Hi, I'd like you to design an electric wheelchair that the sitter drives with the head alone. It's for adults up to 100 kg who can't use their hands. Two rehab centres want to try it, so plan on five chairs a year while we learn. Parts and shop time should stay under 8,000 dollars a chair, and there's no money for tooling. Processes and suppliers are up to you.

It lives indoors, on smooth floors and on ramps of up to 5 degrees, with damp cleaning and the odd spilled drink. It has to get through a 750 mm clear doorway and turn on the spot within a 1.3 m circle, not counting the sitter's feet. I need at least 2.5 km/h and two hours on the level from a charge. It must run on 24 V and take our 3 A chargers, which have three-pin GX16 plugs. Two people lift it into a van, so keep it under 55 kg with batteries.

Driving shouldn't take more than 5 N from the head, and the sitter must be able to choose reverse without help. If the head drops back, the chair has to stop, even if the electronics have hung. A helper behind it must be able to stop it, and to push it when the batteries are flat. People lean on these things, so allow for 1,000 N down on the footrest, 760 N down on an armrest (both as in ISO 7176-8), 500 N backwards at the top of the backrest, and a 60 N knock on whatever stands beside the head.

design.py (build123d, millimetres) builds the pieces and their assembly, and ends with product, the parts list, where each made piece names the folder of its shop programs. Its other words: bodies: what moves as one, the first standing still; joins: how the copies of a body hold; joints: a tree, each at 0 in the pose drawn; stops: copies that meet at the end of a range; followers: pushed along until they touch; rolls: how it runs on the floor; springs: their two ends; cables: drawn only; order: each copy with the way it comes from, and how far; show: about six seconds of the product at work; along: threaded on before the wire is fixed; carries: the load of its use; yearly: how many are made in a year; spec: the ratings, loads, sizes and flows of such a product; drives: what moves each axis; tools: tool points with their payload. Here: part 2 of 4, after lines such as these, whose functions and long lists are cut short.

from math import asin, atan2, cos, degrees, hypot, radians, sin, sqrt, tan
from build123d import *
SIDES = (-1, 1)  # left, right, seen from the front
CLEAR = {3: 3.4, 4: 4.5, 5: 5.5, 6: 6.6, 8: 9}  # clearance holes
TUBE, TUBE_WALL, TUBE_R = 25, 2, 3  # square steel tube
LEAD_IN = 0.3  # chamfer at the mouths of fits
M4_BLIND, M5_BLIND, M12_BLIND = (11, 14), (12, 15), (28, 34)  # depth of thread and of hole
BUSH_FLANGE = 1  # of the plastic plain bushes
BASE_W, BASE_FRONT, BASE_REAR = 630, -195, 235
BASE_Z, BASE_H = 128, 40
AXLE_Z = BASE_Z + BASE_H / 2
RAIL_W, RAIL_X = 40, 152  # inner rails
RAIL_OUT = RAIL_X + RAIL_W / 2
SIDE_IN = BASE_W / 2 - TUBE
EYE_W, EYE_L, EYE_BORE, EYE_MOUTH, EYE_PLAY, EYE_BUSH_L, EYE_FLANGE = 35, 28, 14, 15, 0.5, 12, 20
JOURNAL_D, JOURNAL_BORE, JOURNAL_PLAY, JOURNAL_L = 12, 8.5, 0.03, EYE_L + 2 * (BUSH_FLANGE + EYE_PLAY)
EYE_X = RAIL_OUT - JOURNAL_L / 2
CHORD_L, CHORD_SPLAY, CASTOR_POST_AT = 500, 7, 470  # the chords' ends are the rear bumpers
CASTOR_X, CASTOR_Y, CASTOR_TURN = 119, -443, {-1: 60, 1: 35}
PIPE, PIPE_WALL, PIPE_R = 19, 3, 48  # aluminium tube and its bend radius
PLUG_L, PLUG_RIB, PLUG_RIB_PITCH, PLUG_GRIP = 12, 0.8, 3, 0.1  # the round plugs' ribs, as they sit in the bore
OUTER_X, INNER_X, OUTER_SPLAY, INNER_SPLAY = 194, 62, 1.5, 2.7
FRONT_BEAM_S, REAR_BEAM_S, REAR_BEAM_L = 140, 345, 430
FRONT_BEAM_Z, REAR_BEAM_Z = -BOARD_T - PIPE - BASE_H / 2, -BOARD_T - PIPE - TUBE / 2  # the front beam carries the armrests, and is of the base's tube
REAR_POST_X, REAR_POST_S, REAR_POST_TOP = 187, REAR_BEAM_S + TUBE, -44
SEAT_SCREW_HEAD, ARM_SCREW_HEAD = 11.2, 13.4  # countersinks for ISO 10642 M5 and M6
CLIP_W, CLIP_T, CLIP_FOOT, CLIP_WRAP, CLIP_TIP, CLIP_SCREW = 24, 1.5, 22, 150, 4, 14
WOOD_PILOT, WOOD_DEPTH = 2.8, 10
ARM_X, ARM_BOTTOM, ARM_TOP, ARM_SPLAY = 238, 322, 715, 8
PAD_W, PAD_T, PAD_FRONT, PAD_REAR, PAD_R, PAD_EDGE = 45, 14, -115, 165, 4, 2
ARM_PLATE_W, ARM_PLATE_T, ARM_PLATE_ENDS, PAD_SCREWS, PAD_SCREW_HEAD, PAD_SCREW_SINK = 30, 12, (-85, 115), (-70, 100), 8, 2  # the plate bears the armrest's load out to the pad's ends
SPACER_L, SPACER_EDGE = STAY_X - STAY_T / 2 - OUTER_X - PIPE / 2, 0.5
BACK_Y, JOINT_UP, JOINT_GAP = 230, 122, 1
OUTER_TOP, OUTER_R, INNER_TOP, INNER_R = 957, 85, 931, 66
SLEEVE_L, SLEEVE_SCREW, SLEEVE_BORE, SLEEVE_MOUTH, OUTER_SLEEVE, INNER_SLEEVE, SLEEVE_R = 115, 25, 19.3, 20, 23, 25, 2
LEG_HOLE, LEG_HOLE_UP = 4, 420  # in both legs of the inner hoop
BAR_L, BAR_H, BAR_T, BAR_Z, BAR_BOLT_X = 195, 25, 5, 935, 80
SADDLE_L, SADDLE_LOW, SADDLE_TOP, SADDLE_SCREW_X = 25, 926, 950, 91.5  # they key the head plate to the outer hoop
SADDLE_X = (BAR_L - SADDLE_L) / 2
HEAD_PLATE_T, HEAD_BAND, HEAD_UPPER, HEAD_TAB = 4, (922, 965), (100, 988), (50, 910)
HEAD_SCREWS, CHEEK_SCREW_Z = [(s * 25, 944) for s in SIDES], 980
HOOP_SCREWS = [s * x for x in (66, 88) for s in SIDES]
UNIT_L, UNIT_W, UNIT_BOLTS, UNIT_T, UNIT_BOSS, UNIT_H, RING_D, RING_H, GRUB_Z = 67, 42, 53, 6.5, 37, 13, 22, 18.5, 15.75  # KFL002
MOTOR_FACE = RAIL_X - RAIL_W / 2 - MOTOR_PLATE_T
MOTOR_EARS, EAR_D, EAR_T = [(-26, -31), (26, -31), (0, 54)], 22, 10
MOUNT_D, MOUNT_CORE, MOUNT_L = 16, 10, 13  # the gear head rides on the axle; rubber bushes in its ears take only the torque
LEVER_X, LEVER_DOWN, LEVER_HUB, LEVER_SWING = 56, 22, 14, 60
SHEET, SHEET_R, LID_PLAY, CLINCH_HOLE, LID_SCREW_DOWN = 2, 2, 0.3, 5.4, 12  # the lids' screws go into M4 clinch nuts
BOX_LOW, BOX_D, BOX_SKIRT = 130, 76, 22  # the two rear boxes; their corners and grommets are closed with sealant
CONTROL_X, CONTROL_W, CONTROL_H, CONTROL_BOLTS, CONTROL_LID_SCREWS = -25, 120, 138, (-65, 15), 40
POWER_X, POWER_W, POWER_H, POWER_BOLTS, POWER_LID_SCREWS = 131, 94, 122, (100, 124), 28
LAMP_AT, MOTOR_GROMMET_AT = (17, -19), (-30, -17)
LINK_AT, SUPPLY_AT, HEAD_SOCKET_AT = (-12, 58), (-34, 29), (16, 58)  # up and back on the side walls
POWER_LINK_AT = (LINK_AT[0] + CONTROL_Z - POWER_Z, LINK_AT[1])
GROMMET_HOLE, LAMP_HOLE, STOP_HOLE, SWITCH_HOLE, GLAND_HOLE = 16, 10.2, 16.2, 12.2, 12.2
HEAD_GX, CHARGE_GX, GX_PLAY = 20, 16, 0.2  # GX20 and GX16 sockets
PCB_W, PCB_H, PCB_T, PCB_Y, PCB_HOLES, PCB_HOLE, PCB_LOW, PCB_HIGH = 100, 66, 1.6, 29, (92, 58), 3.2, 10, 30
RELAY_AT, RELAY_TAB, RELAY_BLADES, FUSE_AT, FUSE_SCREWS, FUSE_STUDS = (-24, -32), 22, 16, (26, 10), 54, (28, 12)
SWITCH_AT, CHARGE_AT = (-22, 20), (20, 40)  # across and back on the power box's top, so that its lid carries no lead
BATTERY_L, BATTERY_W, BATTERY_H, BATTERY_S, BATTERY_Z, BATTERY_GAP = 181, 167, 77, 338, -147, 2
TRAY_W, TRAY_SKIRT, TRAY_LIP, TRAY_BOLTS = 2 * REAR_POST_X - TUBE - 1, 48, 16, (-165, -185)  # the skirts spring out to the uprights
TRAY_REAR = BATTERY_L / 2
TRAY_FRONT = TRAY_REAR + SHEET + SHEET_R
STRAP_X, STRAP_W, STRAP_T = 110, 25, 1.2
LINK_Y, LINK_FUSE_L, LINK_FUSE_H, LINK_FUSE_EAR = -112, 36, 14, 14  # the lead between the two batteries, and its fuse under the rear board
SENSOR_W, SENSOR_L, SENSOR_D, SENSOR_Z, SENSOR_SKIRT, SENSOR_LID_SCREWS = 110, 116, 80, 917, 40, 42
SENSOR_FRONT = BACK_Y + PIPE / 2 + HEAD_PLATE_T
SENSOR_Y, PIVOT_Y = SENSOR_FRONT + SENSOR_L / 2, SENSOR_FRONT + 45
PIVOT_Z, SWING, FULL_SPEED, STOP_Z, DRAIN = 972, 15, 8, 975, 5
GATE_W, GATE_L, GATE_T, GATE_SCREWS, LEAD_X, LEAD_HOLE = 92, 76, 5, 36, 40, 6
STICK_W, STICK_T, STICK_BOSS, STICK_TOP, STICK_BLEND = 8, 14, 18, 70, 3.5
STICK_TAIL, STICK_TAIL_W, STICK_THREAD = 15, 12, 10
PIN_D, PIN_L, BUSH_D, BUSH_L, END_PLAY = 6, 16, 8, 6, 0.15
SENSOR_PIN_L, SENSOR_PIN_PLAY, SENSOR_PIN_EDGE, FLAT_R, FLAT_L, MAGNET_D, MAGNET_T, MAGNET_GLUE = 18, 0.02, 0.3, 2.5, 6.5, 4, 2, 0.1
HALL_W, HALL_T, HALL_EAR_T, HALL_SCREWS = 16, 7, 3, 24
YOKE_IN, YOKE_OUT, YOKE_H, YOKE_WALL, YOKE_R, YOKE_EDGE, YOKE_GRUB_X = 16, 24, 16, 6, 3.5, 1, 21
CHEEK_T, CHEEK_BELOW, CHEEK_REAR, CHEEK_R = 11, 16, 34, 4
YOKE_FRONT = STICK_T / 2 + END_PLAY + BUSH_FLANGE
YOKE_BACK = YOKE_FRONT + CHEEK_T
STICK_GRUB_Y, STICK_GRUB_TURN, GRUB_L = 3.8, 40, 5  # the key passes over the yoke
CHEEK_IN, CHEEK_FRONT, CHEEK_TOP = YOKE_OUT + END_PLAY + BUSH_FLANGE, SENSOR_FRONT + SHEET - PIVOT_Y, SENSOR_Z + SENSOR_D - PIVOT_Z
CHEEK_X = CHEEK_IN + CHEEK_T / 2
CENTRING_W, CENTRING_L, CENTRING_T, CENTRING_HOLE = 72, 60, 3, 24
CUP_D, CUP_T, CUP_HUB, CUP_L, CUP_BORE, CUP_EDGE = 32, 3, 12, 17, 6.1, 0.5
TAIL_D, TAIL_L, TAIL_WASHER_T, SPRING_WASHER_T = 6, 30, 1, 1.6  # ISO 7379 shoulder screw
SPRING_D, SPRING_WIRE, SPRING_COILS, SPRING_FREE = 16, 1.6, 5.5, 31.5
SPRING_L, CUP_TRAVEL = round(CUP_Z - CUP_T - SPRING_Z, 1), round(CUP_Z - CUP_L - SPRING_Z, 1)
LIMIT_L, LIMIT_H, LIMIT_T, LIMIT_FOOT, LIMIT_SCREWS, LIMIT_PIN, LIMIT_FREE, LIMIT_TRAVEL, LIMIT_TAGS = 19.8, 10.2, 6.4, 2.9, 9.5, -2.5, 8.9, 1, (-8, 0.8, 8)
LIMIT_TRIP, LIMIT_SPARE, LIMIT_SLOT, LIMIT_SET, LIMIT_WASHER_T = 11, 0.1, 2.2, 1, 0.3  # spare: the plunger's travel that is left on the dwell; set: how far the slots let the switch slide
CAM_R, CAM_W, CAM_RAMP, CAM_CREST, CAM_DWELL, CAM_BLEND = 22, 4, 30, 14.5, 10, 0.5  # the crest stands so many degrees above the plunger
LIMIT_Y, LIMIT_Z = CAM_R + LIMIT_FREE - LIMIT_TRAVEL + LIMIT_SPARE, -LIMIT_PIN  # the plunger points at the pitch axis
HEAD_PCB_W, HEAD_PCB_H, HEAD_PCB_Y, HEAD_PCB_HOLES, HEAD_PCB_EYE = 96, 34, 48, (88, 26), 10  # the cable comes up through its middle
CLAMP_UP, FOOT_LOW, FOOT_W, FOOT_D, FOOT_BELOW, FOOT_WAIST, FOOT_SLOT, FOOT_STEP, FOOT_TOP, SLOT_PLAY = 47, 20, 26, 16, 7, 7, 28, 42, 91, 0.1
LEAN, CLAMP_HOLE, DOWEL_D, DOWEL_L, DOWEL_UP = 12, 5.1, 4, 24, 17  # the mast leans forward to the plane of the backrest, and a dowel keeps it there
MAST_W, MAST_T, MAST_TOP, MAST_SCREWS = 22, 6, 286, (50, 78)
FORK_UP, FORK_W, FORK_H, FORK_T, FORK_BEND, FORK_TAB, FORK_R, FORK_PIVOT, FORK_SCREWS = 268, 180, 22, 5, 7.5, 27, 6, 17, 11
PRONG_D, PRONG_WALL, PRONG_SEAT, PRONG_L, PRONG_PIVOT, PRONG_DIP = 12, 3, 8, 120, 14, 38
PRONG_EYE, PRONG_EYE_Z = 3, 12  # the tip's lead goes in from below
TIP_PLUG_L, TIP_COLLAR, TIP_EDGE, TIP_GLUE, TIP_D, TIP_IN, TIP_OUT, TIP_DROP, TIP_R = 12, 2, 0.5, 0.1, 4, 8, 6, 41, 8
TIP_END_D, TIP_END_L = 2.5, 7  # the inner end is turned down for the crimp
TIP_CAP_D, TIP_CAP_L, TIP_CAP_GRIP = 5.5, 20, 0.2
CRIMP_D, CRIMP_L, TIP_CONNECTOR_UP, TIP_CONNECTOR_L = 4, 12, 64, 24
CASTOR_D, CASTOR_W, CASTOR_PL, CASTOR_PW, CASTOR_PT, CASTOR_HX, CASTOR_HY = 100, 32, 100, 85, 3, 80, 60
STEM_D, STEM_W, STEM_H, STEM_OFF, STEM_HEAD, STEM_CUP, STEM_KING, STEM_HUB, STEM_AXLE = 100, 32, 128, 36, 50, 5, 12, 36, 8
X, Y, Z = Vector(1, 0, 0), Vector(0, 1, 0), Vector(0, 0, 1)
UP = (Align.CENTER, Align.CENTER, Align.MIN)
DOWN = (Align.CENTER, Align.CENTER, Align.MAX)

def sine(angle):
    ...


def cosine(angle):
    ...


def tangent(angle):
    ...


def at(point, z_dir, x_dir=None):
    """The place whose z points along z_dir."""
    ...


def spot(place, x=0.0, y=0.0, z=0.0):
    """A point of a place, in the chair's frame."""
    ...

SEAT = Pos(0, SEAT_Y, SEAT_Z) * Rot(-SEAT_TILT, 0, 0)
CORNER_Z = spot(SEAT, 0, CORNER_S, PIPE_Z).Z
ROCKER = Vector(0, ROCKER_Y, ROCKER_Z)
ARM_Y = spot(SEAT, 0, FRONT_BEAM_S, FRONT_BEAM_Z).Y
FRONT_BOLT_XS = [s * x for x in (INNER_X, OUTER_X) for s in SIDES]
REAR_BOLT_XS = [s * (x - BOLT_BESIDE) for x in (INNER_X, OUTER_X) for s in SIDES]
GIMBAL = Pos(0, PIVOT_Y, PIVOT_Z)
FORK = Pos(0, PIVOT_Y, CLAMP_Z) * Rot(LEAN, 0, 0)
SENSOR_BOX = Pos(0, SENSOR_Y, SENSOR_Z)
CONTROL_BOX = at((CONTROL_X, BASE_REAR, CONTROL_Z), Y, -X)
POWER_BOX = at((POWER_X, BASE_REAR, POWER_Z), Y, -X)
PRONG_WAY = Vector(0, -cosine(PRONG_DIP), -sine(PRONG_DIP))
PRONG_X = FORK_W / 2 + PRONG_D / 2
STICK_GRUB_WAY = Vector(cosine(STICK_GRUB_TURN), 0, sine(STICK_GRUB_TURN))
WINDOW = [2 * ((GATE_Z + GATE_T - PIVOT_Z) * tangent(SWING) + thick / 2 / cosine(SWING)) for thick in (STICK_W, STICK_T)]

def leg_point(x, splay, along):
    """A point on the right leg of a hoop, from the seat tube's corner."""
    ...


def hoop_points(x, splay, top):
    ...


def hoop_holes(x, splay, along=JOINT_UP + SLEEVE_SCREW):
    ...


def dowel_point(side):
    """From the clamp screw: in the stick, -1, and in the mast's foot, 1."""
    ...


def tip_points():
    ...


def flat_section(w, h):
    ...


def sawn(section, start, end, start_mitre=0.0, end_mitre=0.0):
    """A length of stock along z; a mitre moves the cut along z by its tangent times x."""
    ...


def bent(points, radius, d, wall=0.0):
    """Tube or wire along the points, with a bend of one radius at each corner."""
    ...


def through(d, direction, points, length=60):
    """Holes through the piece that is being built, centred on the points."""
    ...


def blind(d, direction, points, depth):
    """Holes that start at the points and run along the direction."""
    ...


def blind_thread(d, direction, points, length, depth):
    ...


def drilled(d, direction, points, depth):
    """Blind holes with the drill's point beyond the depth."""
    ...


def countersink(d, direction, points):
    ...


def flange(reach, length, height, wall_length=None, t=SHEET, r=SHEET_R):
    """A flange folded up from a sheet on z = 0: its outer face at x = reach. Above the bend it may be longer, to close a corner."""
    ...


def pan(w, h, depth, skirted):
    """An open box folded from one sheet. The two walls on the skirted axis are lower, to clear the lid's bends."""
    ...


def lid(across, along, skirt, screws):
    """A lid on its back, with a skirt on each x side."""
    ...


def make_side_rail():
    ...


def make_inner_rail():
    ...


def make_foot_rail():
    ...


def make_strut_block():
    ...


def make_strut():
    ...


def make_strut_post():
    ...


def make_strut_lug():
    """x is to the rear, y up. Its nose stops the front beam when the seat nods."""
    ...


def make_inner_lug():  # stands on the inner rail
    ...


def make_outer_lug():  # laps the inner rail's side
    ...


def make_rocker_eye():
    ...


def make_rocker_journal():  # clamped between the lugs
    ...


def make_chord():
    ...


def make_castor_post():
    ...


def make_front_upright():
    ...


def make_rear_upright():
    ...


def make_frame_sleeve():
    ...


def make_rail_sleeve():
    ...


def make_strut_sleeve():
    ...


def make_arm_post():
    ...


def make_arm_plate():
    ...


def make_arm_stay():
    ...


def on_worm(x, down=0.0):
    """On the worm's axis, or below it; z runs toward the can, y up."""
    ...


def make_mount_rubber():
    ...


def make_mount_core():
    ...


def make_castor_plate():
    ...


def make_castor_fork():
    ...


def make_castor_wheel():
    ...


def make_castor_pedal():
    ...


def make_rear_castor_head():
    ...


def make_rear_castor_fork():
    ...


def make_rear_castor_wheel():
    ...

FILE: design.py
def make_tube_clip():
    """The foot lies on z = 0 along -x; the hook rises and wraps the knee tube, whose axis is at x = PIPE / 2."""
    r = PIPE / 2
    with BuildPart() as clip:
        with Locations((-2 * CLIP_T, 0, 0)):
            Box(CLIP_FOOT - 2 * CLIP_T, CLIP_W, CLIP_T, align=(Align.MAX, Align.CENTER, Align.MIN))
        add(flange(0, CLIP_W, r, t=CLIP_T, r=CLIP_T))
        with BuildSketch(Plane.XY.offset(r)) as strip:
            Rectangle(CLIP_T, CLIP_W, align=(Align.MAX, Align.CENTER))
        revolve(axis=Axis((r, 0, r), Y), revolution_arc=CLIP_WRAP)
        with Locations(Pos(r, 0, r) * Rot(0, CLIP_WRAP, 0) * Pos(-r, 0, 0)):
            Box(CLIP_T, CLIP_W, CLIP_TIP, align=(Align.MAX, Align.CENTER, Align.MIN))
        through(CLEAR[4], Z, [(-CLIP_SCREW, 0)], 10)
    return clip.part


def make_knee_spacer():
    with BuildPart() as spacer:
        Cylinder(PIPE / 2, SPACER_L, align=UP)
        chamfer(spacer.edges().filter_by(GeomType.CIRCLE), SPACER_EDGE)
        through(CLEAR[6], Z, [(0, 0)], 100)
    return spacer.part


def make_arm_pad():
    with BuildPart() as pad:
        with BuildSketch():
            with Locations((0, PAD_FRONT)):
                RectangleRounded(PAD_W, PAD_REAR - PAD_FRONT, PAD_R, align=(Align.CENTER, Align.MIN))
        extrude(amount=-PAD_T)
        fillet(pad.edges().group_by(Axis.Z)[-1], PAD_EDGE)
        through(CLEAR[6], Z, [(0, 0)])
        countersink(ARM_SCREW_HEAD, -Z, [(0, 0)])
        blind(WOOD_PILOT, Z, [(0, y, -PAD_T) for y in PAD_SCREWS], WOOD_DEPTH)
    return pad.part


def make_outer_hoop():
    with BuildPart() as hoop:
        add(bent(hoop_points(OUTER_X, OUTER_SPLAY, OUTER_TOP), OUTER_R, PIPE, PIPE_WALL))
        through(CLEAR[5], Y, hoop_holes(OUTER_X, OUTER_SPLAY))
        blind(4, Y, [(x, 0, OUTER_TOP - CORNER_Z) for x in HOOP_SCREWS], PIPE)  # M4
        blind(5, -Z, [(s * SADDLE_SCREW_X, 0, OUTER_TOP - CORNER_Z) for s in SIDES], PIPE)  # M5
    return hoop.part


def make_inner_hoop():
    with BuildPart() as hoop:
        add(bent(hoop_points(INNER_X, INNER_SPLAY, INNER_TOP), INNER_R, PIPE, PIPE_WALL))
        through(CLEAR[5], Y, hoop_holes(INNER_X, INNER_SPLAY))
        through(LEG_HOLE, Y, hoop_holes(INNER_X, INNER_SPLAY, LEG_HOLE_UP))
    return hoop.part


def make_outer_sleeve():
    with BuildPart() as sleeve:
        Cylinder(OUTER_SLEEVE / 2, SLEEVE_L)
        Hole(SLEEVE_BORE / 2)
        for s in SIDES:
            countersink(SLEEVE_MOUTH, -Z * s, [(0, 0, s * SLEEVE_L / 2)])
        through(CLEAR[5], Y, [(0, 0, s * SLEEVE_SCREW) for s in SIDES])
    return sleeve.part


def make_inner_sleeve():
    with BuildPart() as sleeve:
        Box(INNER_SLEEVE, INNER_SLEEVE, SLEEVE_L)
        fillet(sleeve.edges().filter_by(Axis.Z), SLEEVE_R)
        Hole(SLEEVE_BORE / 2)
        for s in SIDES:
            countersink(SLEEVE_MOUTH, -Z * s, [(0, 0, s * SLEEVE_L / 2)])
        through(CLEAR[5], Y, [(0, 0, s * SLEEVE_SCREW) for s in SIDES])
    return sleeve.part


def make_hoop_bar():
    with BuildPart() as bar:
        add(sawn(flat_section(BAR_H, BAR_T), -BAR_L / 2, BAR_L / 2))
        through(CLEAR[6], Y, [(0, 0, s * BAR_BOLT_X) for s in SIDES])
    return bar.part


def make_saddle():
    """The origin is the middle of its underside; x runs outward along the hoop."""
    with BuildPart() as saddle:
        with BuildSketch(Plane.YZ):
            Rectangle(PIPE, SADDLE_TOP - SADDLE_LOW, align=(Align.CENTER, Align.MIN))
            with Locations((0, OUTER_TOP - SADDLE_LOW)):
                Circle(PIPE / 2, mode=Mode.SUBTRACT)
        extrude(amount=SADDLE_L / 2, both=True)
        through(CLEAR[6], Y, [(BAR_BOLT_X - SADDLE_X, 0, BAR_Z - SADDLE_LOW)])
        through(CLEAR[5], Z, [(SADDLE_SCREW_X - SADDLE_X, 0, 0)])
    return saddle.part


def make_head_plate():
    """y is measured from the clamp bolts."""
    with BuildPart() as plate:
        with BuildSketch() as outline:
            for width, low, high in ((BAR_L, *HEAD_BAND), (HEAD_UPPER[0], HEAD_BAND[0], HEAD_UPPER[1]), (HEAD_TAB[0], HEAD_TAB[1], HEAD_BAND[1])):
                with Locations((0, low - BAR_Z)):
                    Rectangle(width, high - low, align=(Align.CENTER, Align.MIN))
            fillet(outline.vertices(), 3)
        extrude(amount=HEAD_PLATE_T)
        through(CLEAR[6], Z, [(s * BAR_BOLT_X, 0) for s in SIDES])
        through(CLEAR[5], Z, [(s * CHEEK_X, CHEEK_SCREW_Z - BAR_Z) for s in SIDES])
        through(CLEAR[4], Z, [(x, z - BAR_Z) for x, z in HEAD_SCREWS])
        through(CLEAR[4], Z, [(x, OUTER_TOP - BAR_Z) for x in HOOP_SCREWS])
    return plate.part


# ---------------------------------------------------------------- head unit

PIVOT_AT = PIVOT_Y - SENSOR_Y  # from the box's middle
HEAD_PCB_POSTS = [(sx * HEAD_PCB_HOLES[0] / 2, PIVOT_AT + HEAD_PCB_Y + sy * HEAD_PCB_HOLES[1] / 2) for sx in SIDES for sy in SIDES]
LIMIT_HOLES = [(LIMIT_Y, LIMIT_Z + s * LIMIT_SCREWS / 2) for s in SIDES]
GATE_HOLES = [(sx * CHEEK_X, sy * GATE_SCREWS / 2) for sx in SIDES for sy in SIDES]
LEAD_HOLES = [(s * LEAD_X, 0) for s in SIDES]
LID_WINDOW, LID_LEAD_HOLE = (round(WINDOW[0]) + 4, round(WINDOW[1]) + 4, 2), LEAD_HOLE + 5  # they clear the gate's window and grommets


def make_sensor_box():
    with BuildPart() as box:
        add(pan(SENSOR_W, SENSOR_L, SENSOR_D, "x"))
        through(CLEAR[3], Z, HEAD_PCB_POSTS, 10)
        through(GLAND_HOLE, Z, [(0, PIVOT_AT + HEAD_PCB_Y)], 10)
        through(DRAIN, Z, [(0, PIVOT_AT)], 10)
        through(STOP_HOLE, Y, [(0, SENSOR_L / 2, STOP_Z - SENSOR_Z)], 10)
        through(CLEAR[4], Y, [(x, -SENSOR_L / 2, z - SENSOR_Z) for x, z in HEAD_SCREWS], 10)
        through(CLEAR[5], Y, [(s * CHEEK_X, -SENSOR_L / 2, CHEEK_SCREW_Z - SENSOR_Z) for s in SIDES], 10)
        through(CLINCH_HOLE, X, [(0, s * SENSOR_LID_SCREWS, SENSOR_D - LID_SCREW_DOWN) for s in SIDES], 2 * SENSOR_W)
    return box.part


def make_sensor_lid():
    with BuildPart() as cover:
        add(lid(SENSOR_W, SENSOR_L, SENSOR_SKIRT, SENSOR_LID_SCREWS))
        with BuildSketch():
            with Locations((0, -PIVOT_AT)):
                RectangleRounded(*LID_WINDOW)
                for d, points in ((CLEAR[4], GATE_HOLES), (LID_LEAD_HOLE, LEAD_HOLES)):
                    with Locations(*points):
                        Circle(d / 2)
        extrude(amount=SHEET, mode=Mode.SUBTRACT)
    return cover.part


def make_gate():
    with BuildPart() as gate:
        with BuildSketch():
            RectangleRounded(GATE_W, GATE_L, 8)
            RectangleRounded(*WINDOW, 1, mode=Mode.SUBTRACT)  # the stick's stop, 15 degrees each way
        extrude(amount=GATE_T)
        through(CLEAR[4], Z, GATE_HOLES)
        through(LEAD_HOLE, Z, LEAD_HOLES)
    return gate.part


def make_stick():
    with BuildPart() as stick:
        with BuildSketch(Plane.XZ) as outline:
            Circle(STICK_BOSS / 2)
            Rectangle(STICK_W, STICK_TOP, align=(Align.CENTER, Align.MIN))
            Rectangle(STICK_TAIL_W, STICK_TAIL, align=(Align.CENTER, Align.MAX))
            fillet([v for v in outline.vertices() if 1 < abs(v.Y) < STICK_BOSS / 2], STICK_BLEND)
        extrude(amount=STICK_T / 2, both=True)
        through(PIN_D, Y, [(0, 0, 0)])
        chamfer(stick.edges().filter_by(GeomType.CIRCLE).filter_by(lambda e: abs(e.radius - PIN_D / 2) < 0.01), LEAD_IN)
        through(CLAMP_HOLE, X, [(0, 0, CLAMP_UP)])
        through(DOWEL_D, X, [Z * CLAMP_UP + dowel_point(-1)])
        blind(3, STICK_GRUB_WAY, [(0, s * STICK_GRUB_Y, 0) for s in SIDES], STICK_BOSS)  # M3
        blind_thread(5, Z, [(0, 0, -STICK_TAIL)], STICK_THREAD, STICK_TAIL)
    return stick.part


def yoke_plan():
    """From above, with the lug for the cam behind its left end."""
    with BuildSketch() as plan:
        with Locations((0, YOKE_BACK)):
            RectangleRounded(2 * YOKE_OUT, YOKE_BACK + YOKE_FRONT + YOKE_WALL, YOKE_EDGE, align=(Align.CENTER, Align.MAX))
        with Locations((-YOKE_OUT, 0)):
            Rectangle(CAM_W + YOKE_R, CAM_R, align=(Align.MIN, Align.MIN))
        with Locations((CAM_W + YOKE_R - YOKE_OUT, YOKE_BACK + YOKE_R)):
            Circle(YOKE_R, mode=Mode.SUBTRACT)
        RectangleRounded(2 * YOKE_IN, 2 * YOKE_FRONT, YOKE_R, mode=Mode.SUBTRACT)
    return plan.sketch


def make_yoke():
    with BuildPart() as yoke:
        extrude(yoke_plan(), amount=YOKE_H / 2, both=True)
        with BuildSketch(Plane.YZ.offset(-YOKE_OUT)) as beyond_cam:
            with BuildLine():
                dwell = CenterArc((0, 0), CAM_R, CAM_CREST, CAM_DWELL)
                crest, end = dwell @ 0, dwell @ 1
                foot = Vector(YOKE_BACK, crest.Y - (crest.X - YOKE_BACK) / tangent(CAM_RAMP - LIMIT_TRIP))
                Polyline(crest, foot, (YOKE_BACK, -YOKE_H), (2 * CAM_R, -YOKE_H), (2 * CAM_R, end.Y), end)
            make_face()
            for corner, radius in ((foot, YOKE_R), (crest, CAM_BLEND)):
                fillet(beyond_cam.vertices().sort_by_distance(corner)[0], radius)
        extrude(amount=CAM_W + YOKE_R, mode=Mode.SUBTRACT)
        through(PIN_D, X, [(0, 0, 0)])
        for s in SIDES:
            countersink(PIN_D + 2 * LEAD_IN, -X * s, [(s * YOKE_OUT, 0, 0)])
        through(BUSH_D, Y, [(0, 0, 0)])
        blind(3, Z, [(s * YOKE_GRUB_X, 0, 0) for s in SIDES], YOKE_H)  # M3
        blind(3, Y, [(s * HALL_SCREWS / 2, 0, 0) for s in SIDES], YOKE_BACK)  # M3
    return yoke.part


def cheek():
    """The pivot is the origin; x is to the rear, y up, and the right face lies on z = 0."""
    with BuildPart() as block:
        with BuildSketch() as outline:
            with Locations((CHEEK_FRONT, -CHEEK_BELOW)):
                Rectangle(CHEEK_REAR - CHEEK_FRONT, CHEEK_BELOW + CHEEK_TOP, align=(Align.MIN, Align.MIN))
            fillet(outline.vertices().group_by(Axis.Y)[0].sort_by(Axis.X)[-1], CHEEK_R)
            Circle(BUSH_D / 2, mode=Mode.SUBTRACT)
        extrude(amount=-CHEEK_T)
        for y, inward in ((CHEEK_TOP, -Y), (-CHEEK_BELOW, Y)):  # gate and centring plate hold the two cheeks in line
            blind_thread(4, inward, [(s * GATE_SCREWS / 2, y, -CHEEK_T / 2) for s in SIDES], *M4_BLIND)
        blind_thread(5, X, [(CHEEK_FRONT, CHEEK_SCREW_Z - PIVOT_Z, -CHEEK_T / 2)], *M5_BLIND)
    return block.part


def make_bush_cheek():
    with BuildPart() as block:
        add(cheek())
        countersink(BUSH_D + 2 * LEAD_IN, -Z, [(0, 0)])
        with BuildSketch():
            with Locations(*LIMIT_HOLES):
                SlotCenterToCenter(LIMIT_SET, LIMIT_SLOT)
        extrude(amount=-CHEEK_T, mode=Mode.SUBTRACT)
    return block.part


def make_sensor_cheek():
    with BuildPart() as block:
        add(cheek())
        countersink(BUSH_D + 2 * LEAD_IN, Z, [(0, 0, -CHEEK_T)])
        through(3, Z, [(s * HALL_SCREWS / 2, 0) for s in SIDES])  # M3
    return block.part


def make_sensor_pin():
    """A trunnion with a flat for its grub screw, and a magnet in its far end."""
    with BuildPart() as pin:
        Cylinder((PIN_D - SENSOR_PIN_PLAY) / 2, SENSOR_PIN_L, align=UP)
        chamfer(pin.edges().filter_by(GeomType.CIRCLE), SENSOR_PIN_EDGE)
        with Locations((FLAT_R, 0, 0)):
            Box(PIN_D, PIN_D, FLAT_L, align=(Align.MIN, Align.CENTER, Align.MIN), mode=Mode.SUBTRACT)
        blind(MAGNET_D + MAGNET_GLUE, -Z, [(0, 0, SENSOR_PIN_L)], MAGNET_T)
    return pin.part


def make_magnet():
    with BuildPart() as magnet:
        Cylinder(MAGNET_D / 2, MAGNET_T, align=DOWN)
    return magnet.part


def make_angle_sensor():
    with BuildPart() as sensor:
        Box(HALL_W, HALL_W, HALL_T, align=UP)
        fillet(sensor.edges().filter_by(Axis.Z), 2)
        with BuildSketch():
            SlotCenterToCenter(HALL_SCREWS, 7)
        extrude(amount=HALL_EAR_T)
        through(CLEAR[3], Z, [(s * HALL_SCREWS / 2, 0) for s in SIDES])
    return sensor.part


def make_centring_plate():
    with BuildPart() as plate:
        with BuildSketch():
            RectangleRounded(CENTRING_W, CENTRING_L, 4)
            Circle(CENTRING_HOLE / 2, mode=Mode.SUBTRACT)
        extrude(amount=CENTRING_T)
        through(CLEAR[4], Z, GATE_HOLES)
    return plate.part


def make_centring_cup():
    with BuildPart() as cup:
        Cylinder(CUP_D / 2, CUP_T, align=DOWN)
        Cylinder(CUP_HUB / 2, CUP_L, align=DOWN)
        ends = cup.edges().filter_by(GeomType.CIRCLE).sort_by(Axis.Z)
        chamfer([ends[0], ends[-1]], CUP_EDGE)
        Hole(CUP_BORE / 2)
    return cup.part


def make_spring():
    with BuildPart() as spring:
        Cylinder(SPRING_D / 2, SPRING_L, align=UP)
        Hole(SPRING_D / 2 - SPRING_WIRE)
    return spring.part


def make_tail_screw():
    """The shoulder's end lies on z = 0."""
    with BuildPart() as screw:
        with Locations((0, 0, TAIL_L)):
            Cylinder(5, 4.5, align=UP)
        chamfer(screw.edges().sort_by(Axis.Z)[-1], 0.4)
        Cylinder(TAIL_D / 2, TAIL_L, align=UP)
        add(shank(5, 9.5))
        hex_socket(3, TAIL_L + 4.5, 2.4)
    return screw.part


def make_limit_case():
    """It lies on z = 0 with its plunger toward +y."""
    with BuildPart() as case:
        with Locations((0, -LIMIT_FOOT)):
            Box(LIMIT_L, LIMIT_H, LIMIT_T, align=(Align.CENTER, Align.MIN, Align.MIN))
        chamfer(case.edges().filter_by(Axis.Z), 0.4)
        with Locations(*[(x, -LIMIT_FOOT, LIMIT_T / 2) for x in LIMIT_TAGS]):
            Box(0.5, 6.4, 3.2, align=(Align.CENTER, Align.MAX, Align.CENTER))  # solder tags
        through(2.35, Z, [(s * LIMIT_SCREWS / 2, 0) for s in SIDES])
        blind(2.1, -Y, [(LIMIT_PIN, LIMIT_H - LIMIT_FOOT, LIMIT_T / 2)], 2.4)
    return case.part


def make_limit_plunger():
    with BuildPart() as plunger:
        with Locations(at((LIMIT_PIN, LIMIT_FREE, LIMIT_T / 2), -Y)):
            Cylinder(1, 2.8, align=UP)
        fillet(plunger.edges().group_by(Axis.Y)[-1], 0.4)
    return plunger.part


def make_head_board():
    with BuildPart() as board:
        add(board_blank(HEAD_PCB_W, HEAD_PCB_H, HEAD_PCB_HOLES))
        through(HEAD_PCB_EYE, Z, [(0, 0)])
    return board.part


def make_mast_foot():
    """The clamp screw is the origin."""
    with BuildPart() as foot:
        with BuildSketch(Plane.XZ):
            flare = FOOT_WAIST + FOOT_W - FOOT_LOW
            right = [(FOOT_LOW / 2, -FOOT_BELOW), (FOOT_LOW / 2, FOOT_WAIST), (FOOT_W / 2, flare), (FOOT_W / 2, FOOT_TOP)]
            Polygon(*right, *[(-x, z) for x, z in reversed(right)], align=None)
            with Locations((0, -FOOT_BELOW)):
                SlotOverall(2 * (FOOT_BELOW + FOOT_SLOT), STICK_W + SLOT_PLAY, rotation=90, mode=Mode.SUBTRACT)
        extrude(amount=FOOT_D / 2, both=True)
        with Locations((0, -FOOT_D / 2, FOOT_STEP)):  # the mast's seat
            Box(2 * FOOT_W, 2 * MAST_T, FOOT_TOP, align=UP, mode=Mode.SUBTRACT)
        through(CLAMP_HOLE, X, [(0, 0, 0)])
        through(DOWEL_D, X, [dowel_point(1)])
        through(5, Y, [(0, 0, z) for z in MAST_SCREWS])  # M5
    return foot.part


MAST_HOLES = {5: [(0, y) for y in MAST_SCREWS], 4: [(0, FORK_UP + s * FORK_SCREWS / 2) for s in SIDES]}


def make_mast():
    """y is measured from the clamp screw."""
    with BuildPart() as mast:
        with BuildSketch():
            with Locations((0, FOOT_STEP)):
                RectangleRounded(MAST_W, MAST_TOP - FOOT_STEP, 2, align=(Align.CENTER, Align.MIN))
        extrude(amount=MAST_T)
        for screw, points in MAST_HOLES.items():
            through(CLEAR[screw], Z, points)
    return mast.part


def make_crossbar():
    with BuildPart() as bar:
        Box(FORK_W - 2 * (FORK_T + FORK_BEND), FORK_H, FORK_T, align=UP)
        with PolarLocations(0, 2):
            add(flange(FORK_W / 2, FORK_H, FORK_TAB, t=FORK_T, r=FORK_BEND))
        fillet(bar.edges().filter_by(Axis.X).group_by(Axis.Z)[-1], FORK_R)
        through(CLEAR[4], X, [(0, 0, FORK_PIVOT)], 2 * FORK_W)
        through(CLEAR[4], Z, [(0, s * FORK_SCREWS / 2) for s in SIDES])
    return bar.part


def make_prong():
    with BuildPart() as prong:
        with Locations((0, 0, -PRONG_PIVOT)):
            Cylinder(PRONG_D / 2, PRONG_L, align=UP)
        Hole(PRONG_D / 2 - PRONG_WALL)
        drilled(PRONG_SEAT, -Z, [(0, 0, PRONG_L - PRONG_PIVOT)], TIP_PLUG_L + 2 * TIP_IN)
        blind(PRONG_EYE, -Y, [(0, 0, PRONG_EYE_Z)], PRONG_D)
        through(CLEAR[4], X, [(0, 0, 0)])
    return prong.part

def make_tip_plug():  # insulates the tip from the prong
    with BuildPart() as plug:
        Cylinder((PRONG_SEAT - TIP_GLUE) / 2, TIP_PLUG_L, align=DOWN)
        chamfer(plug.edges().sort_by(Axis.Z)[0], TIP_EDGE)
        Cylinder(PRONG_D / 2, TIP_COLLAR, align=UP)
        chamfer(plug.edges().sort_by(Axis.Z)[-1], TIP_EDGE)
        Hole((TIP_D + TIP_GLUE) / 2)
    return plug.part


def make_tip():
    with BuildPart() as tip:
        add(bent(tip_points(), TIP_R, TIP_D))
        with BuildSketch(Plane.XY.offset(tip_points()[0].Z)):
            Circle(TIP_D)
            Circle(TIP_END_D / 2, mode=Mode.SUBTRACT)
        extrude(amount=TIP_END_L, mode=Mode.SUBTRACT)
    return tip.part


def make_tip_cap():
    with BuildPart() as cap:
        with Locations((0, 0, TIP_CAP_D - TIP_D)):
            Cylinder(TIP_CAP_D / 2, TIP_CAP_L, align=DOWN)
        fillet(cap.edges().sort_by(Axis.Z)[-1], 0.45 * TIP_CAP_D)
        blind(TIP_D - TIP_CAP_GRIP, -Z, [(0, 0, 0)], TIP_CAP_L)
    return cap.part


def make_tip_crimp():
    with BuildPart() as crimp:
        Cylinder(CRIMP_D / 2, CRIMP_L)
        Hole(TIP_END_D / 2)
    return crimp.part


def make_tip_connector():
    with BuildPart() as plug:
        Box(8, 6, TIP_CONNECTOR_L)
        fillet(plug.edges().filter_by(Axis.Z), 1)
        with Locations((0, 3.5, 2)):
            Box(3, 2, 10)  # latch
    return plug.part


def flanged_bush(bore, outside, length, flange_d):
    with BuildPart() as bush:
        Cylinder(outside / 2, length - BUSH_FLANGE, align=DOWN)
        chamfer(bush.edges().sort_by(Axis.Z)[0], 0.4)
        Cylinder(flange_d / 2, BUSH_FLANGE, align=UP)
        Hole(bore / 2 + 0.025)
    return bush.part


def dowel(d, length):  # ISO 2338
    with BuildPart() as pin:
        Cylinder(d / 2, length, align=UP)
        chamfer(pin.edges().filter_by(GeomType.CIRCLE), 0.1 * d)
    return pin.part


# ---------------------------------------------------------------- batteries and rear boxes


def make_battery_tray():
    bend = SHEET + SHEET_R
    length, middle, under = TRAY_FRONT + TRAY_REAR - 2 * bend, (TRAY_REAR - TRAY_FRONT) / 2, Pos(0, 0, SHEET) * Rot(180, 0, 0)
    with BuildPart() as tray:
        with Locations((0, middle)):
            Box(TRAY_W - 2 * bend, length, SHEET, align=UP)
        with Locations(*[Pos(0, middle) * Rot(0, 0, turn) * under for turn in (0, 180)]):
            add(flange(TRAY_W / 2, length, TRAY_SKIRT))
        with Locations(Rot(0, 0, 90) * under):
            add(flange(TRAY_REAR, TRAY_W - 2 * bend, TRAY_LIP))
        with Locations(Rot(0, 0, -90)):
            add(flange(TRAY_FRONT, TRAY_W - 2 * bend, TRAY_LIP))
        through(CLEAR[6], X, [(0, REAR_POST_S - BATTERY_S, z - BATTERY_Z + SHEET) for z in TRAY_BOLTS], 2 * TRAY_W)
    return tray.part


TERMINAL = (BATTERY_W / 2 - 7, BATTERY_L / 2 - 12, BATTERY_H - 12)


def make_battery():
    """On its side; the terminals stand in two notches at +x."""
    with BuildPart() as battery:
        Box(BATTERY_W, BATTERY_L, BATTERY_H, align=UP)
        fillet(battery.edges().filter_by(Axis.X), 3)
        with Locations(*[(BATTERY_W / 2, s * BATTERY_L / 2, BATTERY_H) for s in SIDES]):
            Box(30, 48, 48, mode=Mode.SUBTRACT)
        with Locations(*[(TERMINAL[0] - 2, s * TERMINAL[1], TERMINAL[2]) for s in SIDES]):
            Box(14, 2, 12)
        through(CLEAR[5], Y, [(TERMINAL[0], s * TERMINAL[1], TERMINAL[2]) for s in SIDES], 4)
    return battery.part


def make_strap():
    top = BATTERY_H + SHEET
    loop = [(-TRAY_FRONT, 0), (TRAY_REAR - SHEET, SHEET - TRAY_LIP), (TRAY_REAR, SHEET - TRAY_LIP), (TRAY_REAR, top), (-TRAY_REAR, top), (-TRAY_FRONT, TRAY_LIP)]
    with BuildPart() as strap:
        with BuildSketch(Plane.YZ):
            Polygon(*loop, align=None)
            offset(amount=STRAP_T)
            Polygon(*loop, align=None, mode=Mode.SUBTRACT)
        extrude(amount=STRAP_W / 2, both=True)
        with Locations(at((0, TRAY_REAR + STRAP_T, top / 2), Y, X)):
            Box(STRAP_W + 6, 34, 9, align=UP)  # cam buckle
    return strap.part


PCB_POSTS = [(sx * PCB_HOLES[0] / 2, PCB_Y + sy * PCB_HOLES[1] / 2) for sx in SIDES for sy in SIDES]
POWER_SCREWS = [(RELAY_AT[0], RELAY_AT[1] + RELAY_TAB)] + [(FUSE_AT[0], FUSE_AT[1] + s * FUSE_SCREWS / 2) for s in SIDES]


def rear_box(centre, width, height, bolts, lid_screws):
    with BuildPart() as box:
        add(pan(width, height, BOX_D, "y"))
        through(CLEAR[6], Z, [(centre - x, AXLE_Z - BOX_LOW - height / 2) for x in bolts], 10)
        through(CLINCH_HOLE, Y, [(s * lid_screws, 0, BOX_D - LID_SCREW_DOWN) for s in SIDES], 2 * height)
    return box.part


def make_control_box():
    with BuildPart() as box:
        add(rear_box(CONTROL_X, CONTROL_W, CONTROL_H, CONTROL_BOLTS, CONTROL_LID_SCREWS))
        through(CLEAR[3], Z, PCB_POSTS, 10)
        through(LAMP_HOLE, Z, [LAMP_AT], 10)
        through(GROMMET_HOLE, Z, [MOTOR_GROMMET_AT], 10)
        through(GROMMET_HOLE, X, [(-CONTROL_W / 2, *LINK_AT)], 10)
        through(HEAD_GX + GX_PLAY, X, [(CONTROL_W / 2, *HEAD_SOCKET_AT)], 10)
    return box.part


def make_control_lid():
    return lid(CONTROL_H, CONTROL_W, BOX_SKIRT, CONTROL_LID_SCREWS)


def make_power_box():
    with BuildPart() as box:
        add(rear_box(POWER_X, POWER_W, POWER_H, POWER_BOLTS, POWER_LID_SCREWS))
        through(CLEAR[4], Z, POWER_SCREWS, 10)
        through(GROMMET_HOLE, X, [(POWER_W / 2, *POWER_LINK_AT), (POWER_W / 2, *SUPPLY_AT)], 10)
        for d, (x, z) in ((SWITCH_HOLE, SWITCH_AT), (CHARGE_GX + GX_PLAY, CHARGE_AT)):
            through(d, Y, [(x, POWER_H / 2, z)], 10)
    return box.part


def make_power_lid():
    return lid(POWER_H, POWER_W, BOX_SKIRT, POWER_LID_SCREWS)


def board_blank(w=PCB_W, h=PCB_H, holes=PCB_HOLES):
    with BuildPart() as board:
        with BuildSketch():
            Rectangle(w, h)
            with GridLocations(*holes, 2, 2):
                Circle(PCB_HOLE / 2, mode=Mode.SUBTRACT)
        extrude(amount=PCB_T)
    return board.part


def make_controller():
    return board_blank()


def make_driver():
    with BuildPart() as driver:
        add(board_blank())
        with Locations((0, 4, PCB_T)):
            Box(60, 32, 4, align=UP)  # heat sink over the two bridges
            with GridLocations(5.8, 0, 11, 1):
                Box(2, 32, 22, align=UP)
        with Locations(*[(s * 38, 4, PCB_T) for s in SIDES]):
            Cylinder(6.25, 21, align=UP)  # bus capacitors
        with Locations((0, -26, PCB_T)):
            with GridLocations(21, 0, 3, 1):
                Box(19, 12, 16, align=UP)  # supply and motor terminals
        with Locations((0, 28, PCB_T)):
            Box(20, 6, 7, align=UP)  # keyed signal socket
    return driver.part


def standoff(length, stud):
    with BuildPart() as post:
        with BuildSketch():
            RegularPolygon(2.75, 6, major_radius=False, rotation=30)
        extrude(amount=length)
        blind(3, -Z, [(0, 0, length)], stud or length)
        if stud:
            Cylinder(1.5, stud, align=DOWN)
    return post.part


def make_relay():
    with BuildPart() as relay:
        Box(28, 28, 26, align=UP)
        fillet(relay.edges().filter_by(Axis.Z), 2)
        with BuildSketch():
            with Locations((0, RELAY_TAB / 2)):
                SlotCenterToCenter(RELAY_TAB, 13, rotation=90)
        extrude(amount=2)
        through(CLEAR[4], Z, [(0, RELAY_TAB)])
        with Locations((0, 0, 26)):
            with GridLocations(RELAY_BLADES, RELAY_BLADES, 2, 2):
                Box(6.3, 0.8, 9, align=UP)  # blades
    return relay.part


def make_fuse_holder():
    with BuildPart() as holder:
        with BuildSketch():
            SlotCenterToCenter(FUSE_SCREWS, 13)
        extrude(amount=2)
        Box(40, 22, 20, align=UP)
        with Locations((0, 0, 20)):
            with GridLocations(*FUSE_STUDS, 2, 2):
                Cylinder(2, 10, align=UP)  # M4 studs, a pair for each fuse
        through(CLEAR[4], Z, [(s * FUSE_SCREWS / 2, 0) for s in SIDES])
    return holder.part


def make_link_fuse():
    """It hangs from z = 0, with its leads along x and its cap below."""
    with BuildPart() as holder:
        Box(LINK_FUSE_L, 12, LINK_FUSE_H, align=DOWN)
        with Locations((0, 0, -LINK_FUSE_H / 2)):
            Box(LINK_FUSE_L - 8, 14, 30, align=DOWN)
        fillet(holder.edges().group_by(Axis.Z)[0], 2)
        with BuildSketch():
            with Locations((0, -LINK_FUSE_EAR / 2)):
                SlotCenterToCenter(LINK_FUSE_EAR, 11, rotation=90)
        extrude(amount=-2)
        through(CLEAR[4], Z, [(0, -LINK_FUSE_EAR)], 10)
    return holder.part


def grommet_for(hole, bore, panel, lip):
    with BuildPart() as grommet:
        with Locations((0, 0, lip / 2), (0, 0, -panel - lip / 2)):
            Cylinder(hole / 2 + lip, lip)
        fillet(grommet.edges().filter_by(GeomType.CIRCLE), 0.4 * lip)
        Cylinder(hole / 2, panel, align=DOWN)
        Hole(bore / 2)
    return grommet.part


def make_gland():
    with BuildPart() as gland:
        Cylinder(6, 8, align=DOWN)  # M12 x 1.5
        with BuildSketch():
            RegularPolygon(7.5, 6, major_radius=False)
        extrude(amount=3.5)
        Cylinder(6, 5.5, align=UP)
        with Locations((0, 0, 5.5)):
            Cylinder(8.35, 16.5, align=UP)
        chamfer(gland.edges().sort_by(Axis.Z)[-1], 2.3)
        Hole(3.25)
    return gland.part


def make_lamp():
    with BuildPart() as lamp:
        Cylinder(6, 1.8, align=UP)
        chamfer(lamp.edges().sort_by(Axis.Z)[-1], 0.6)
        Cylinder(5, 22, align=DOWN)  # M10 x 0.75
        blind(6.5, -Z, [(0, 0, 1.8)], 3.8)
    return lamp.part


def make_lamp_lens():
    with BuildPart() as lens:
        with Locations((0, 0, -2)):
            Cylinder(3.25, 5.1, align=UP)
        fillet(lens.edges().sort_by(Axis.Z)[-1], 1.2)
    return lens.part


def gx_socket(d, contacts, insulator):
    """GX16 or GX20: the flange seats behind the panel on z = 0."""
    with BuildPart() as socket:
        Cylinder(d / 2, 7.5, align=DOWN)
        Cylinder(0.6 * d, 2.5, align=DOWN)
        Cylinder(d / 2, 11.5, align=UP)  # pitch 1
        chamfer(socket.edges().sort_by(Axis.Z)[-1], 0.4)
        with BuildSketch(Plane.XY.offset(insulator)):
            Circle(d / 2 - 1.4)
            with Locations((0, d / 2 - 1.4)):
                Rectangle(2.2, 1.2)  # keyway
        extrude(amount=12, mode=Mode.SUBTRACT)
        with Locations((0, 0, -7.5)):
            with PolarLocations(d / 2 - 4, contacts, start_angle=90):
                Cylinder(0.75, 4.5, align=DOWN)  # solder cups
    return socket.part


def make_socket_plug():
    with BuildPart() as plug:
        with BuildSketch(Plane.XZ):
            Polygon((0, 1), (8.4, 1), (8.4, 11.5), (10, 11.5), (10, 4.5), (11.75, 4.5), (11.75, 17), (10.5, 17), (10.5, 34), (7, 38), (7, 46), (0, 46), align=None)
        revolve(axis=Axis.Z)
    return plug.part


def make_socket_cap():
    with BuildPart() as cap:
        with Locations((0, 0, 4.5)):
            Cylinder(CHARGE_GX / 2 + 1.5, 9, align=UP)
        chamfer(cap.edges().sort_by(Axis.Z)[-1], 0.8)
        blind(CHARGE_GX, Z, [(0, 0, 0)], 11.5)
    return cap.part


def make_stop_body():
    with BuildPart() as body:
        Cylinder(10, 5, align=UP)
        fillet(body.edges().sort_by(Axis.Z)[-1], 1.2)
        Cylinder(8, 9.5, align=DOWN)  # M16 x 1
        blind(13.4, -Z, [(0, 0, 5)], 5)
    return body.part


def make_stop_head():
    with BuildPart() as head:
        with Locations((0, 0, 13)):
            Cylinder(15, 14, align=UP)
        fillet(head.edges().sort_by(Axis.Z)[-1], 7)
        fillet(head.edges().sort_by(Axis.Z)[0], 1.5)
        with Locations((0, 0, 4.2)):
            Cylinder(6.56, 20, align=UP)
    return head.part


def make_stop_nut():
    with BuildPart() as nut:
        with BuildSketch(Plane.XY.offset(-SHEET)):
            Circle(10)
            with PolarLocations(10, 12):
                Circle(1, mode=Mode.SUBTRACT)
            Circle(8, mode=Mode.SUBTRACT)
        extrude(amount=-4)
    return nut.part


def make_stop_contacts():
    with BuildPart() as contacts:
        with BuildSketch(Plane.XY.offset(-9.5)):
            RectangleRounded(20, 20, 2)
        extrude(amount=-6)
        with Locations((0, 0, -28)):
            with GridLocations(8.8, 0, 2, 1):
                Box(8.5, 17.8, 12.5, align=UP)
            with GridLocations(8.8, 13.3, 2, 2):
                Box(2.8, 0.5, 6, align=DOWN)  # solder tabs
    return contacts.part


def make_switch():
    """The case seats behind the panel on z = 0."""
    with BuildPart() as switch:
        Box(29, 17.5, 20, align=DOWN)
        Cylinder(6, 12, align=UP)  # M12 x 1
        with Locations(*[(s * 9.5, 0, -20) for s in SIDES]):
            Box(0.8, 6.3, 8, align=DOWN)
        with Locations(Pos(0, 0, 8) * Rot(0, 9, 0)):
            Cone(2, 2.6, 19, align=UP)
    return switch.part


def make_motor_plug():
    with BuildPart() as plug:
        Box(10, 9, 26)
        fillet(plug.edges().filter_by(Axis.Z), 1.5)
        with Locations((0, -5, 2)):
            Box(4, 2, 12)  # latch
    return plug.part


# ---------------------------------------------------------------- standard fasteners


def shank(d, length, point=False):
    with BuildPart() as rod:
        Cylinder(d / 2, length - 0.8 * d * point, align=DOWN)
        if point:
            with Locations((0, 0, -length)):
                Cone(0.1 * d, d / 2, 0.8 * d, align=UP)
        else:
            chamfer(rod.edges().sort_by(Axis.Z)[0], min(0.12 * d, 0.6))
    return rod.part


def hex_socket(across, top, depth):
    with BuildSketch(Plane.XY.offset(top)) as key:
        RegularPolygon(across / 2, 6, major_radius=False)
    extrude(key.sketch, amount=-depth, mode=Mode.SUBTRACT)


def cap_screw(d, length):  # ISO 4762
    head, key = {2: (3.8, 1.5), 3: (5.5, 2.5), 4: (7, 3), 5: (8.5, 4), 6: (10, 5), 8: (13, 6)}[d]
    with BuildPart() as screw:
        Cylinder(head / 2, d, align=UP)
        chamfer(screw.edges().sort_by(Axis.Z)[-1], 0.1 * d)
        add(shank(d, length))
        hex_socket(key, d, 0.55 * d)
    return screw.part


def button_screw(d, length):  # ISO 7380
    head, high, key = {3: (5.7, 1.65, 2), 4: (7.6, 2.2, 2.5), 5: (9.5, 2.75, 3), 6: (10.5, 3.3, 4)}[d]
    with BuildPart() as screw:
        with BuildSketch(Plane.XZ):
            with BuildLine():
                Polyline((0.24 * head, high), (0, high), (0, 0), (head / 2, 0), (head / 2, 0.15 * high))
                RadiusArc((head / 2, 0.15 * high), (0.24 * head, high), -0.55 * head)
            make_face()
        revolve(axis=Axis.Z)
        add(shank(d, length))
        hex_socket(key, high, 0.6 * high)
    return screw.part


def countersunk_screw(d, length):  # ISO 10642
    head = {5: 11.2, 6: 13.4}[d]
    with BuildPart() as screw:
        Cone(d / 2, head / 2, (head - d) / 2, align=DOWN)
        add(shank(d, length))
        hex_socket(d - 2, 0, 0.4 * d)
    return screw.part


def cross_recess(d, top):
    with Locations(Pos(0, 0, top), Pos(0, 0, top) * Rot(0, 0, 90)):
        Box(d, 0.2 * d, 0.8 * d, mode=Mode.SUBTRACT)


def wood_screw(d, length):
    with BuildPart() as screw:
        Cone(d / 2, d, d / 2, align=DOWN)
        add(shank(d, length, point=True))
        cross_recess(d, 0)
    return screw.part


def tapping_screw(d, length):
    with BuildPart() as screw:
        Cylinder(0.95 * d, 0.83 * d, align=UP)
        fillet(screw.edges().sort_by(Axis.Z)[-1], 0.4 * d)
        add(shank(d, length, point=True))
        cross_recess(d, 0.83 * d)
    return screw.part


def set_screw(d, length):  # ISO 4026
    with BuildPart() as screw:
        add(shank(d, length))
        hex_socket(d / 2, 0, d / 2)
    return screw.part


def hexagon(across, high):
    with BuildPart() as body:
        Cylinder(0.58 * across, high, align=UP)
        chamfer(body.edges().filter_by(GeomType.CIRCLE), 0.07 * across)
        with BuildSketch():
            RegularPolygon(across / 2, 6, major_radius=False)
        extrude(amount=high, mode=Mode.INTERSECT)
    return body.part


def hex_bolt(d, length):  # ISO 4017
    with BuildPart() as bolt:
        add(hexagon(*{6: (10, 4), 8: (13, 5.3)}[d]))
        add(shank(d, length))
    return bolt.part


def lock_nut(d):  # ISO 7040
    across, high, collar = {4: (7, 3.2, 5), 5: (8, 4.7, 6.2), 6: (10, 5.2, 7), 8: (13, 6.8, 9.2)}[d]
    with BuildPart() as nut:
        add(hexagon(across, high))
        with Locations((0, 0, high)):
            Cone(0.47 * across, 0.4 * across, collar - high, align=UP)
        Hole(d / 2)
    return nut.part


def make_limit_nut():  # ISO 4032 M2
    with BuildPart() as nut:
        add(hexagon(4, 1.6))
        Hole(1)
    return nut.part


def washer(bore, outside, thick):
    with BuildPart() as ring:
        Cylinder(outside / 2, thick, align=UP)
        Hole(bore / 2)
    return ring.part


def panel_nut(d, across, high, start=0):
    with BuildPart() as nut:
        with BuildSketch(Plane.XY.offset(start)):
            RegularPolygon(across / 2, 6, major_radius=False)
            Circle(d / 2, mode=Mode.SUBTRACT)
        extrude(amount=high)
    return nut.part


def make_clinch_nut():  # M4
    with BuildPart() as nut:
        Cylinder(3.95, 2, align=UP)
        Cylinder(CLINCH_HOLE / 2, 0.9, align=DOWN)
        Hole(2)
    return nut.part


def make_wood_insert():
    with BuildPart() as insert:
        Cylinder(6, 13, align=DOWN)  # wood thread 12 x 3.5
        chamfer(insert.edges().sort_by(Axis.Z)[0], 1.5)
        Hole(3)
        hex_socket(6.2, 0, 4)
    return insert.part


def make_square_plug():
    inside = TUBE - 2 * TUBE_WALL
    with BuildPart() as plug:
        with BuildSketch():
            RectangleRounded(TUBE, TUBE, TUBE_R)
        extrude(amount=4)
        fillet(plug.edges().group_by(Axis.Z)[-1], 1.6)
        with BuildSketch():
            RectangleRounded(inside, inside, TUBE_R - TUBE_WALL)
            Rectangle(inside - 4, inside - 4, mode=Mode.SUBTRACT)
        extrude(amount=-13)
    return plug.part


def make_round_plug():
    bore = PIPE / 2 - PIPE_WALL
    with BuildPart() as plug:
        Cylinder(PIPE / 2, 3, align=UP)
        fillet(plug.edges().sort_by(Axis.Z)[-1], 1.6)
        Cylinder(bore - 1, PLUG_L, align=DOWN)
        with Locations(*[(0, 0, -k * PLUG_RIB_PITCH) for k in (1, 2, 3)]):
            Cylinder(bore + PLUG_GRIP / 2, PLUG_RIB, align=DOWN)
        Cylinder(bore - 2.5, PLUG_L, align=DOWN, mode=Mode.SUBTRACT)
    return plug.part


# ---------------------------------------------------------------- places of the sub-assemblies


def on_axle(side, x, outward=1):
    """On the drive axle, x from the middle; z along the axle, x up."""
    return at((side * x, 0, AXLE_Z), X * side * outward, Z)


def motor_place(side):
    return at((side * MOTOR_FACE, 0, AXLE_Z), -X * side, -Y * side)


def unit_places(side):
    """The inner and the outer flange bearing of one wheel; y is up."""
    return [at((side * x, 0, AXLE_Z), X * side * out, Y * side * out) for x, out in ((RAIL_OUT, 1), (SIDE_IN, -1))]


def ring_places(side):
    return [on_axle(side, RAIL_OUT), on_axle(side, SIDE_IN, -1)]


def castor_place(side):
    return Pos(side * CASTOR_X, CASTOR_Y, BASE_Z) * Rot(0, 0, 270 - CASTOR_TURN[side])


def on_rocker(side, x, outward=1):
    """On the rocker's axis, x from the middle; z along the axis, y up."""
    return at(ROCKER + X * side * x, X * side * outward, Y * side * outward)


def on_chord(side, along=0.0):
    """z runs to the rear along a chord, x outward."""
    root = at(ROCKER + Vector(side * EYE_X, EYE_W / 2, 0), (side * sine(CHORD_SPLAY), cosine(CHORD_SPLAY), 0), (side * cosine(CHORD_SPLAY), -sine(CHORD_SPLAY), 0))
    return root * Pos(0, 0, along)


def post_foot(side):
    top = on_chord(side, CASTOR_POST_AT).position
    return Pos(top.X, top.Y, STEM_H)


def rear_castor_place(side):
    return post_foot(side) * Rot(0, 0, 90)


def lever_place(side):
    return motor_place(side) * on_worm(LEVER_X, LEVER_DOWN)


def ear_places(side):
    return [motor_place(side) * Pos(x, y, MOUNT_L / 2) for x, y in MOTOR_EARS]


def arm_place(side):
    return Pos(side * ARM_X, ARM_Y, ARM_TOP) * Rot(0, 0, side * ARM_SPLAY)


def sleeve_place(side, x, splay):
    middle = leg_point(x, splay, JOINT_UP)
    return Pos(side * middle.X, BACK_Y, CORNER_Z + middle.Z) * Rot(0, side * splay, 0)


def prong_place(side):
    return at(spot(FORK, side * PRONG_X, -FOOT_D / 2 - FORK_PIVOT, FORK_UP), PRONG_WAY, X)


def tip_place(side):
    return prong_place(side) * Pos(0, 0, PRONG_L - PRONG_PIVOT) * Rot(0, 0, 180)


def lid_place(box):
    """A rear box's lid: its x is up, its z points into the box."""
    return box * at((0, 0, BOX_D + SHEET), -Z, Y)


CASTOR_BOLTS = [(side * (CASTOR_X + sx * CASTOR_HX / 2), CASTOR_Y + sy * CASTOR_HY / 2) for side in SIDES for sx, sy in ((1, -1), (1, 1), (-1, -1))]
FRONT_BOLTS, REAR_BOLTS = [SEAT * Pos(x, FRONT_BEAM_S, 0) for x in FRONT_BOLT_XS], [SEAT * Pos(x, REAR_BEAM_S, 0) for x in REAR_BOLT_XS]
SLEEVES = [(sleeve_place(side, x, splay), size) for x, splay, size in ((OUTER_X, OUTER_SPLAY, OUTER_SLEEVE), (INNER_X, INNER_SPLAY, INNER_SLEEVE)) for side in SIDES]
FRAME_SLEEVES = [  # the tube, and the place: z is the side that the sleeve goes in from
    *[("Rear tube-1", at((x, BASE_REAR - TUBE / 2, AXLE_Z), Y)) for x in CONTROL_BOLTS + POWER_BOLTS],
    *[("Rear beam-1", place * Pos(0, 0, REAR_BEAM_Z)) for place in REAR_BOLTS],
    *[(f"Side rail-{k}", at((s * (SIDE_IN + TUBE / 2), y * UNIT_BOLTS / 2, AXLE_Z), X * s)) for k, s in enumerate(SIDES, 1) for y in SIDES],
    *[(f"Rear upright-{k}", SEAT * at((s * REAR_POST_X, REAR_POST_S, z), X * s)) for k, s in enumerate(SIDES, 1) for z in TRAY_BOLTS]]
LONG_SLEEVES = [*[(f"Inner rail-{k}", at((s * RAIL_X, y * UNIT_BOLTS / 2, AXLE_Z), X * s)) for k, s in enumerate(SIDES, 1) for y in SIDES],
                *[("Front beam-1", place * Pos(0, 0, FRONT_BEAM_Z)) for place in FRONT_BOLTS]]
ANGLE_SENSORS = [GIMBAL * at((CHEEK_IN + CHEEK_T, 0, 0), X, Y), GIMBAL * at((0, YOKE_BACK, 0), Y, -X)]  # pitch and roll; y is up
SENSOR_PINS = [GIMBAL * at((YOKE_IN + 1, 0, 0), X, Z), GIMBAL * at((0, 0, 0), Y, STICK_GRUB_WAY)]
LIMIT = GIMBAL * at((-CHEEK_IN, LIMIT_Y, LIMIT_Z), X, Z)
LIMIT_HEADS, LIMIT_NUTS = [[LIMIT * at((s * LIMIT_SCREWS / 2, 0, z), out) for s in SIDES] for z, out in ((-CHEEK_T, -Z), (LIMIT_T, Z))]  # outside the cheek, and on the switch
HEAD_BOARD = SENSOR_BOX * Pos(0, PIVOT_AT + HEAD_PCB_Y, SHEET + PCB_LOW)
TIP_CONNECTOR = FORK * Pos(0, FOOT_D / 2 + 3, TIP_CONNECTOR_UP)
LID_SCREWS = [  # the box, and the place on its wall: z is outward
    *[("Sensor box-1", SENSOR_BOX * at((s * SENSOR_W / 2, k * SENSOR_LID_SCREWS, SENSOR_D - LID_SCREW_DOWN), X * s)) for s in SIDES for k in SIDES],
    *[(name, box * at((k * x, s * height / 2, BOX_D - LID_SCREW_DOWN), Y * s))
      for name, box, x, height in (("Control box-1", CONTROL_BOX, CONTROL_LID_SCREWS, CONTROL_H), ("Power box-1", POWER_BOX, POWER_LID_SCREWS, POWER_H)) for s in SIDES for k in SIDES]]
BOARD_POSTS = [*[CONTROL_BOX * Pos(x, y) for x, y in PCB_POSTS], *[SENSOR_BOX * Pos(x, y) for x, y in HEAD_PCB_POSTS]]
STOP = at((0, SENSOR_FRONT + SENSOR_L, STOP_Z), Y, X)  # at a helper's hand, within the bumpers
SWITCH, CHARGE_SOCKET = [POWER_BOX * at((x, POWER_H / 2 - SHEET, z), Y, X) for x, z in (SWITCH_AT, CHARGE_AT)]
HEAD_SOCKET = CONTROL_BOX * at((CONTROL_W / 2 - SHEET, *HEAD_SOCKET_AT), X)
FUSE_BLOCK = POWER_BOX * Pos(*FUSE_AT, SHEET) * Rot(0, 0, 90)
LAMP = CONTROL_BOX * at((*LAMP_AT, 0), -Z)
MOTOR_PLUGS = [at((7, 163, 163), (-0.3, 0.9, 0.5), (1, 0, 0.6)), at((22, 192, 174), (-0.2, 1, 0.4), (1, 0, 0.5))]
DRIVER_Z = SHEET + PCB_LOW
CONTROLLER_Z = DRIVER_Z + PCB_T + PCB_HIGH

if __name__ == "__main__":
    side_rail, inner_rail, foot_rail, strut_block, strut, strut_lug = make_side_rail(), make_inner_rail(), make_foot_rail(), make_strut_block(), make_strut(), make_strut_lug()
    strut_post, inner_lug, outer_lug, eye, journal, chord, castor_post = make_strut_post(), make_inner_lug(), make_outer_lug(), make_rocker_eye(), make_rocker_journal(), make_chord(), make_castor_post()
    front_upright, rear_upright, arm_post, arm_plate, arm_stay = make_front_upright(), make_rear_upright(), make_arm_post(), make_arm_plate(), make_arm_stay()
    frame_sleeve, rail_sleeve, strut_sleeve, clinch_nut, tip_cap, tip_crimp = make_frame_sleeve(), make_rail_sleeve(), make_strut_sleeve(), make_clinch_nut(), make_tip_cap(), make_tip_crimp()
    bush, rocker_bush, mount_rubber, mount_core = flanged_bush(PIN_D, BUSH_D, BUSH_L, 12), flanged_bush(JOURNAL_D, EYE_BORE, EYE_BUSH_L, EYE_FLANGE), make_mount_rubber(), make_mount_core()
    castor_plate, castor_fork, castor_tyre, castor_pedal = make_castor_plate(), make_castor_fork(), make_castor_wheel(), make_castor_pedal()
    rear_head, rear_fork, rear_wheel = make_rear_castor_head(), make_rear_castor_fork(), make_rear_castor_wheel()
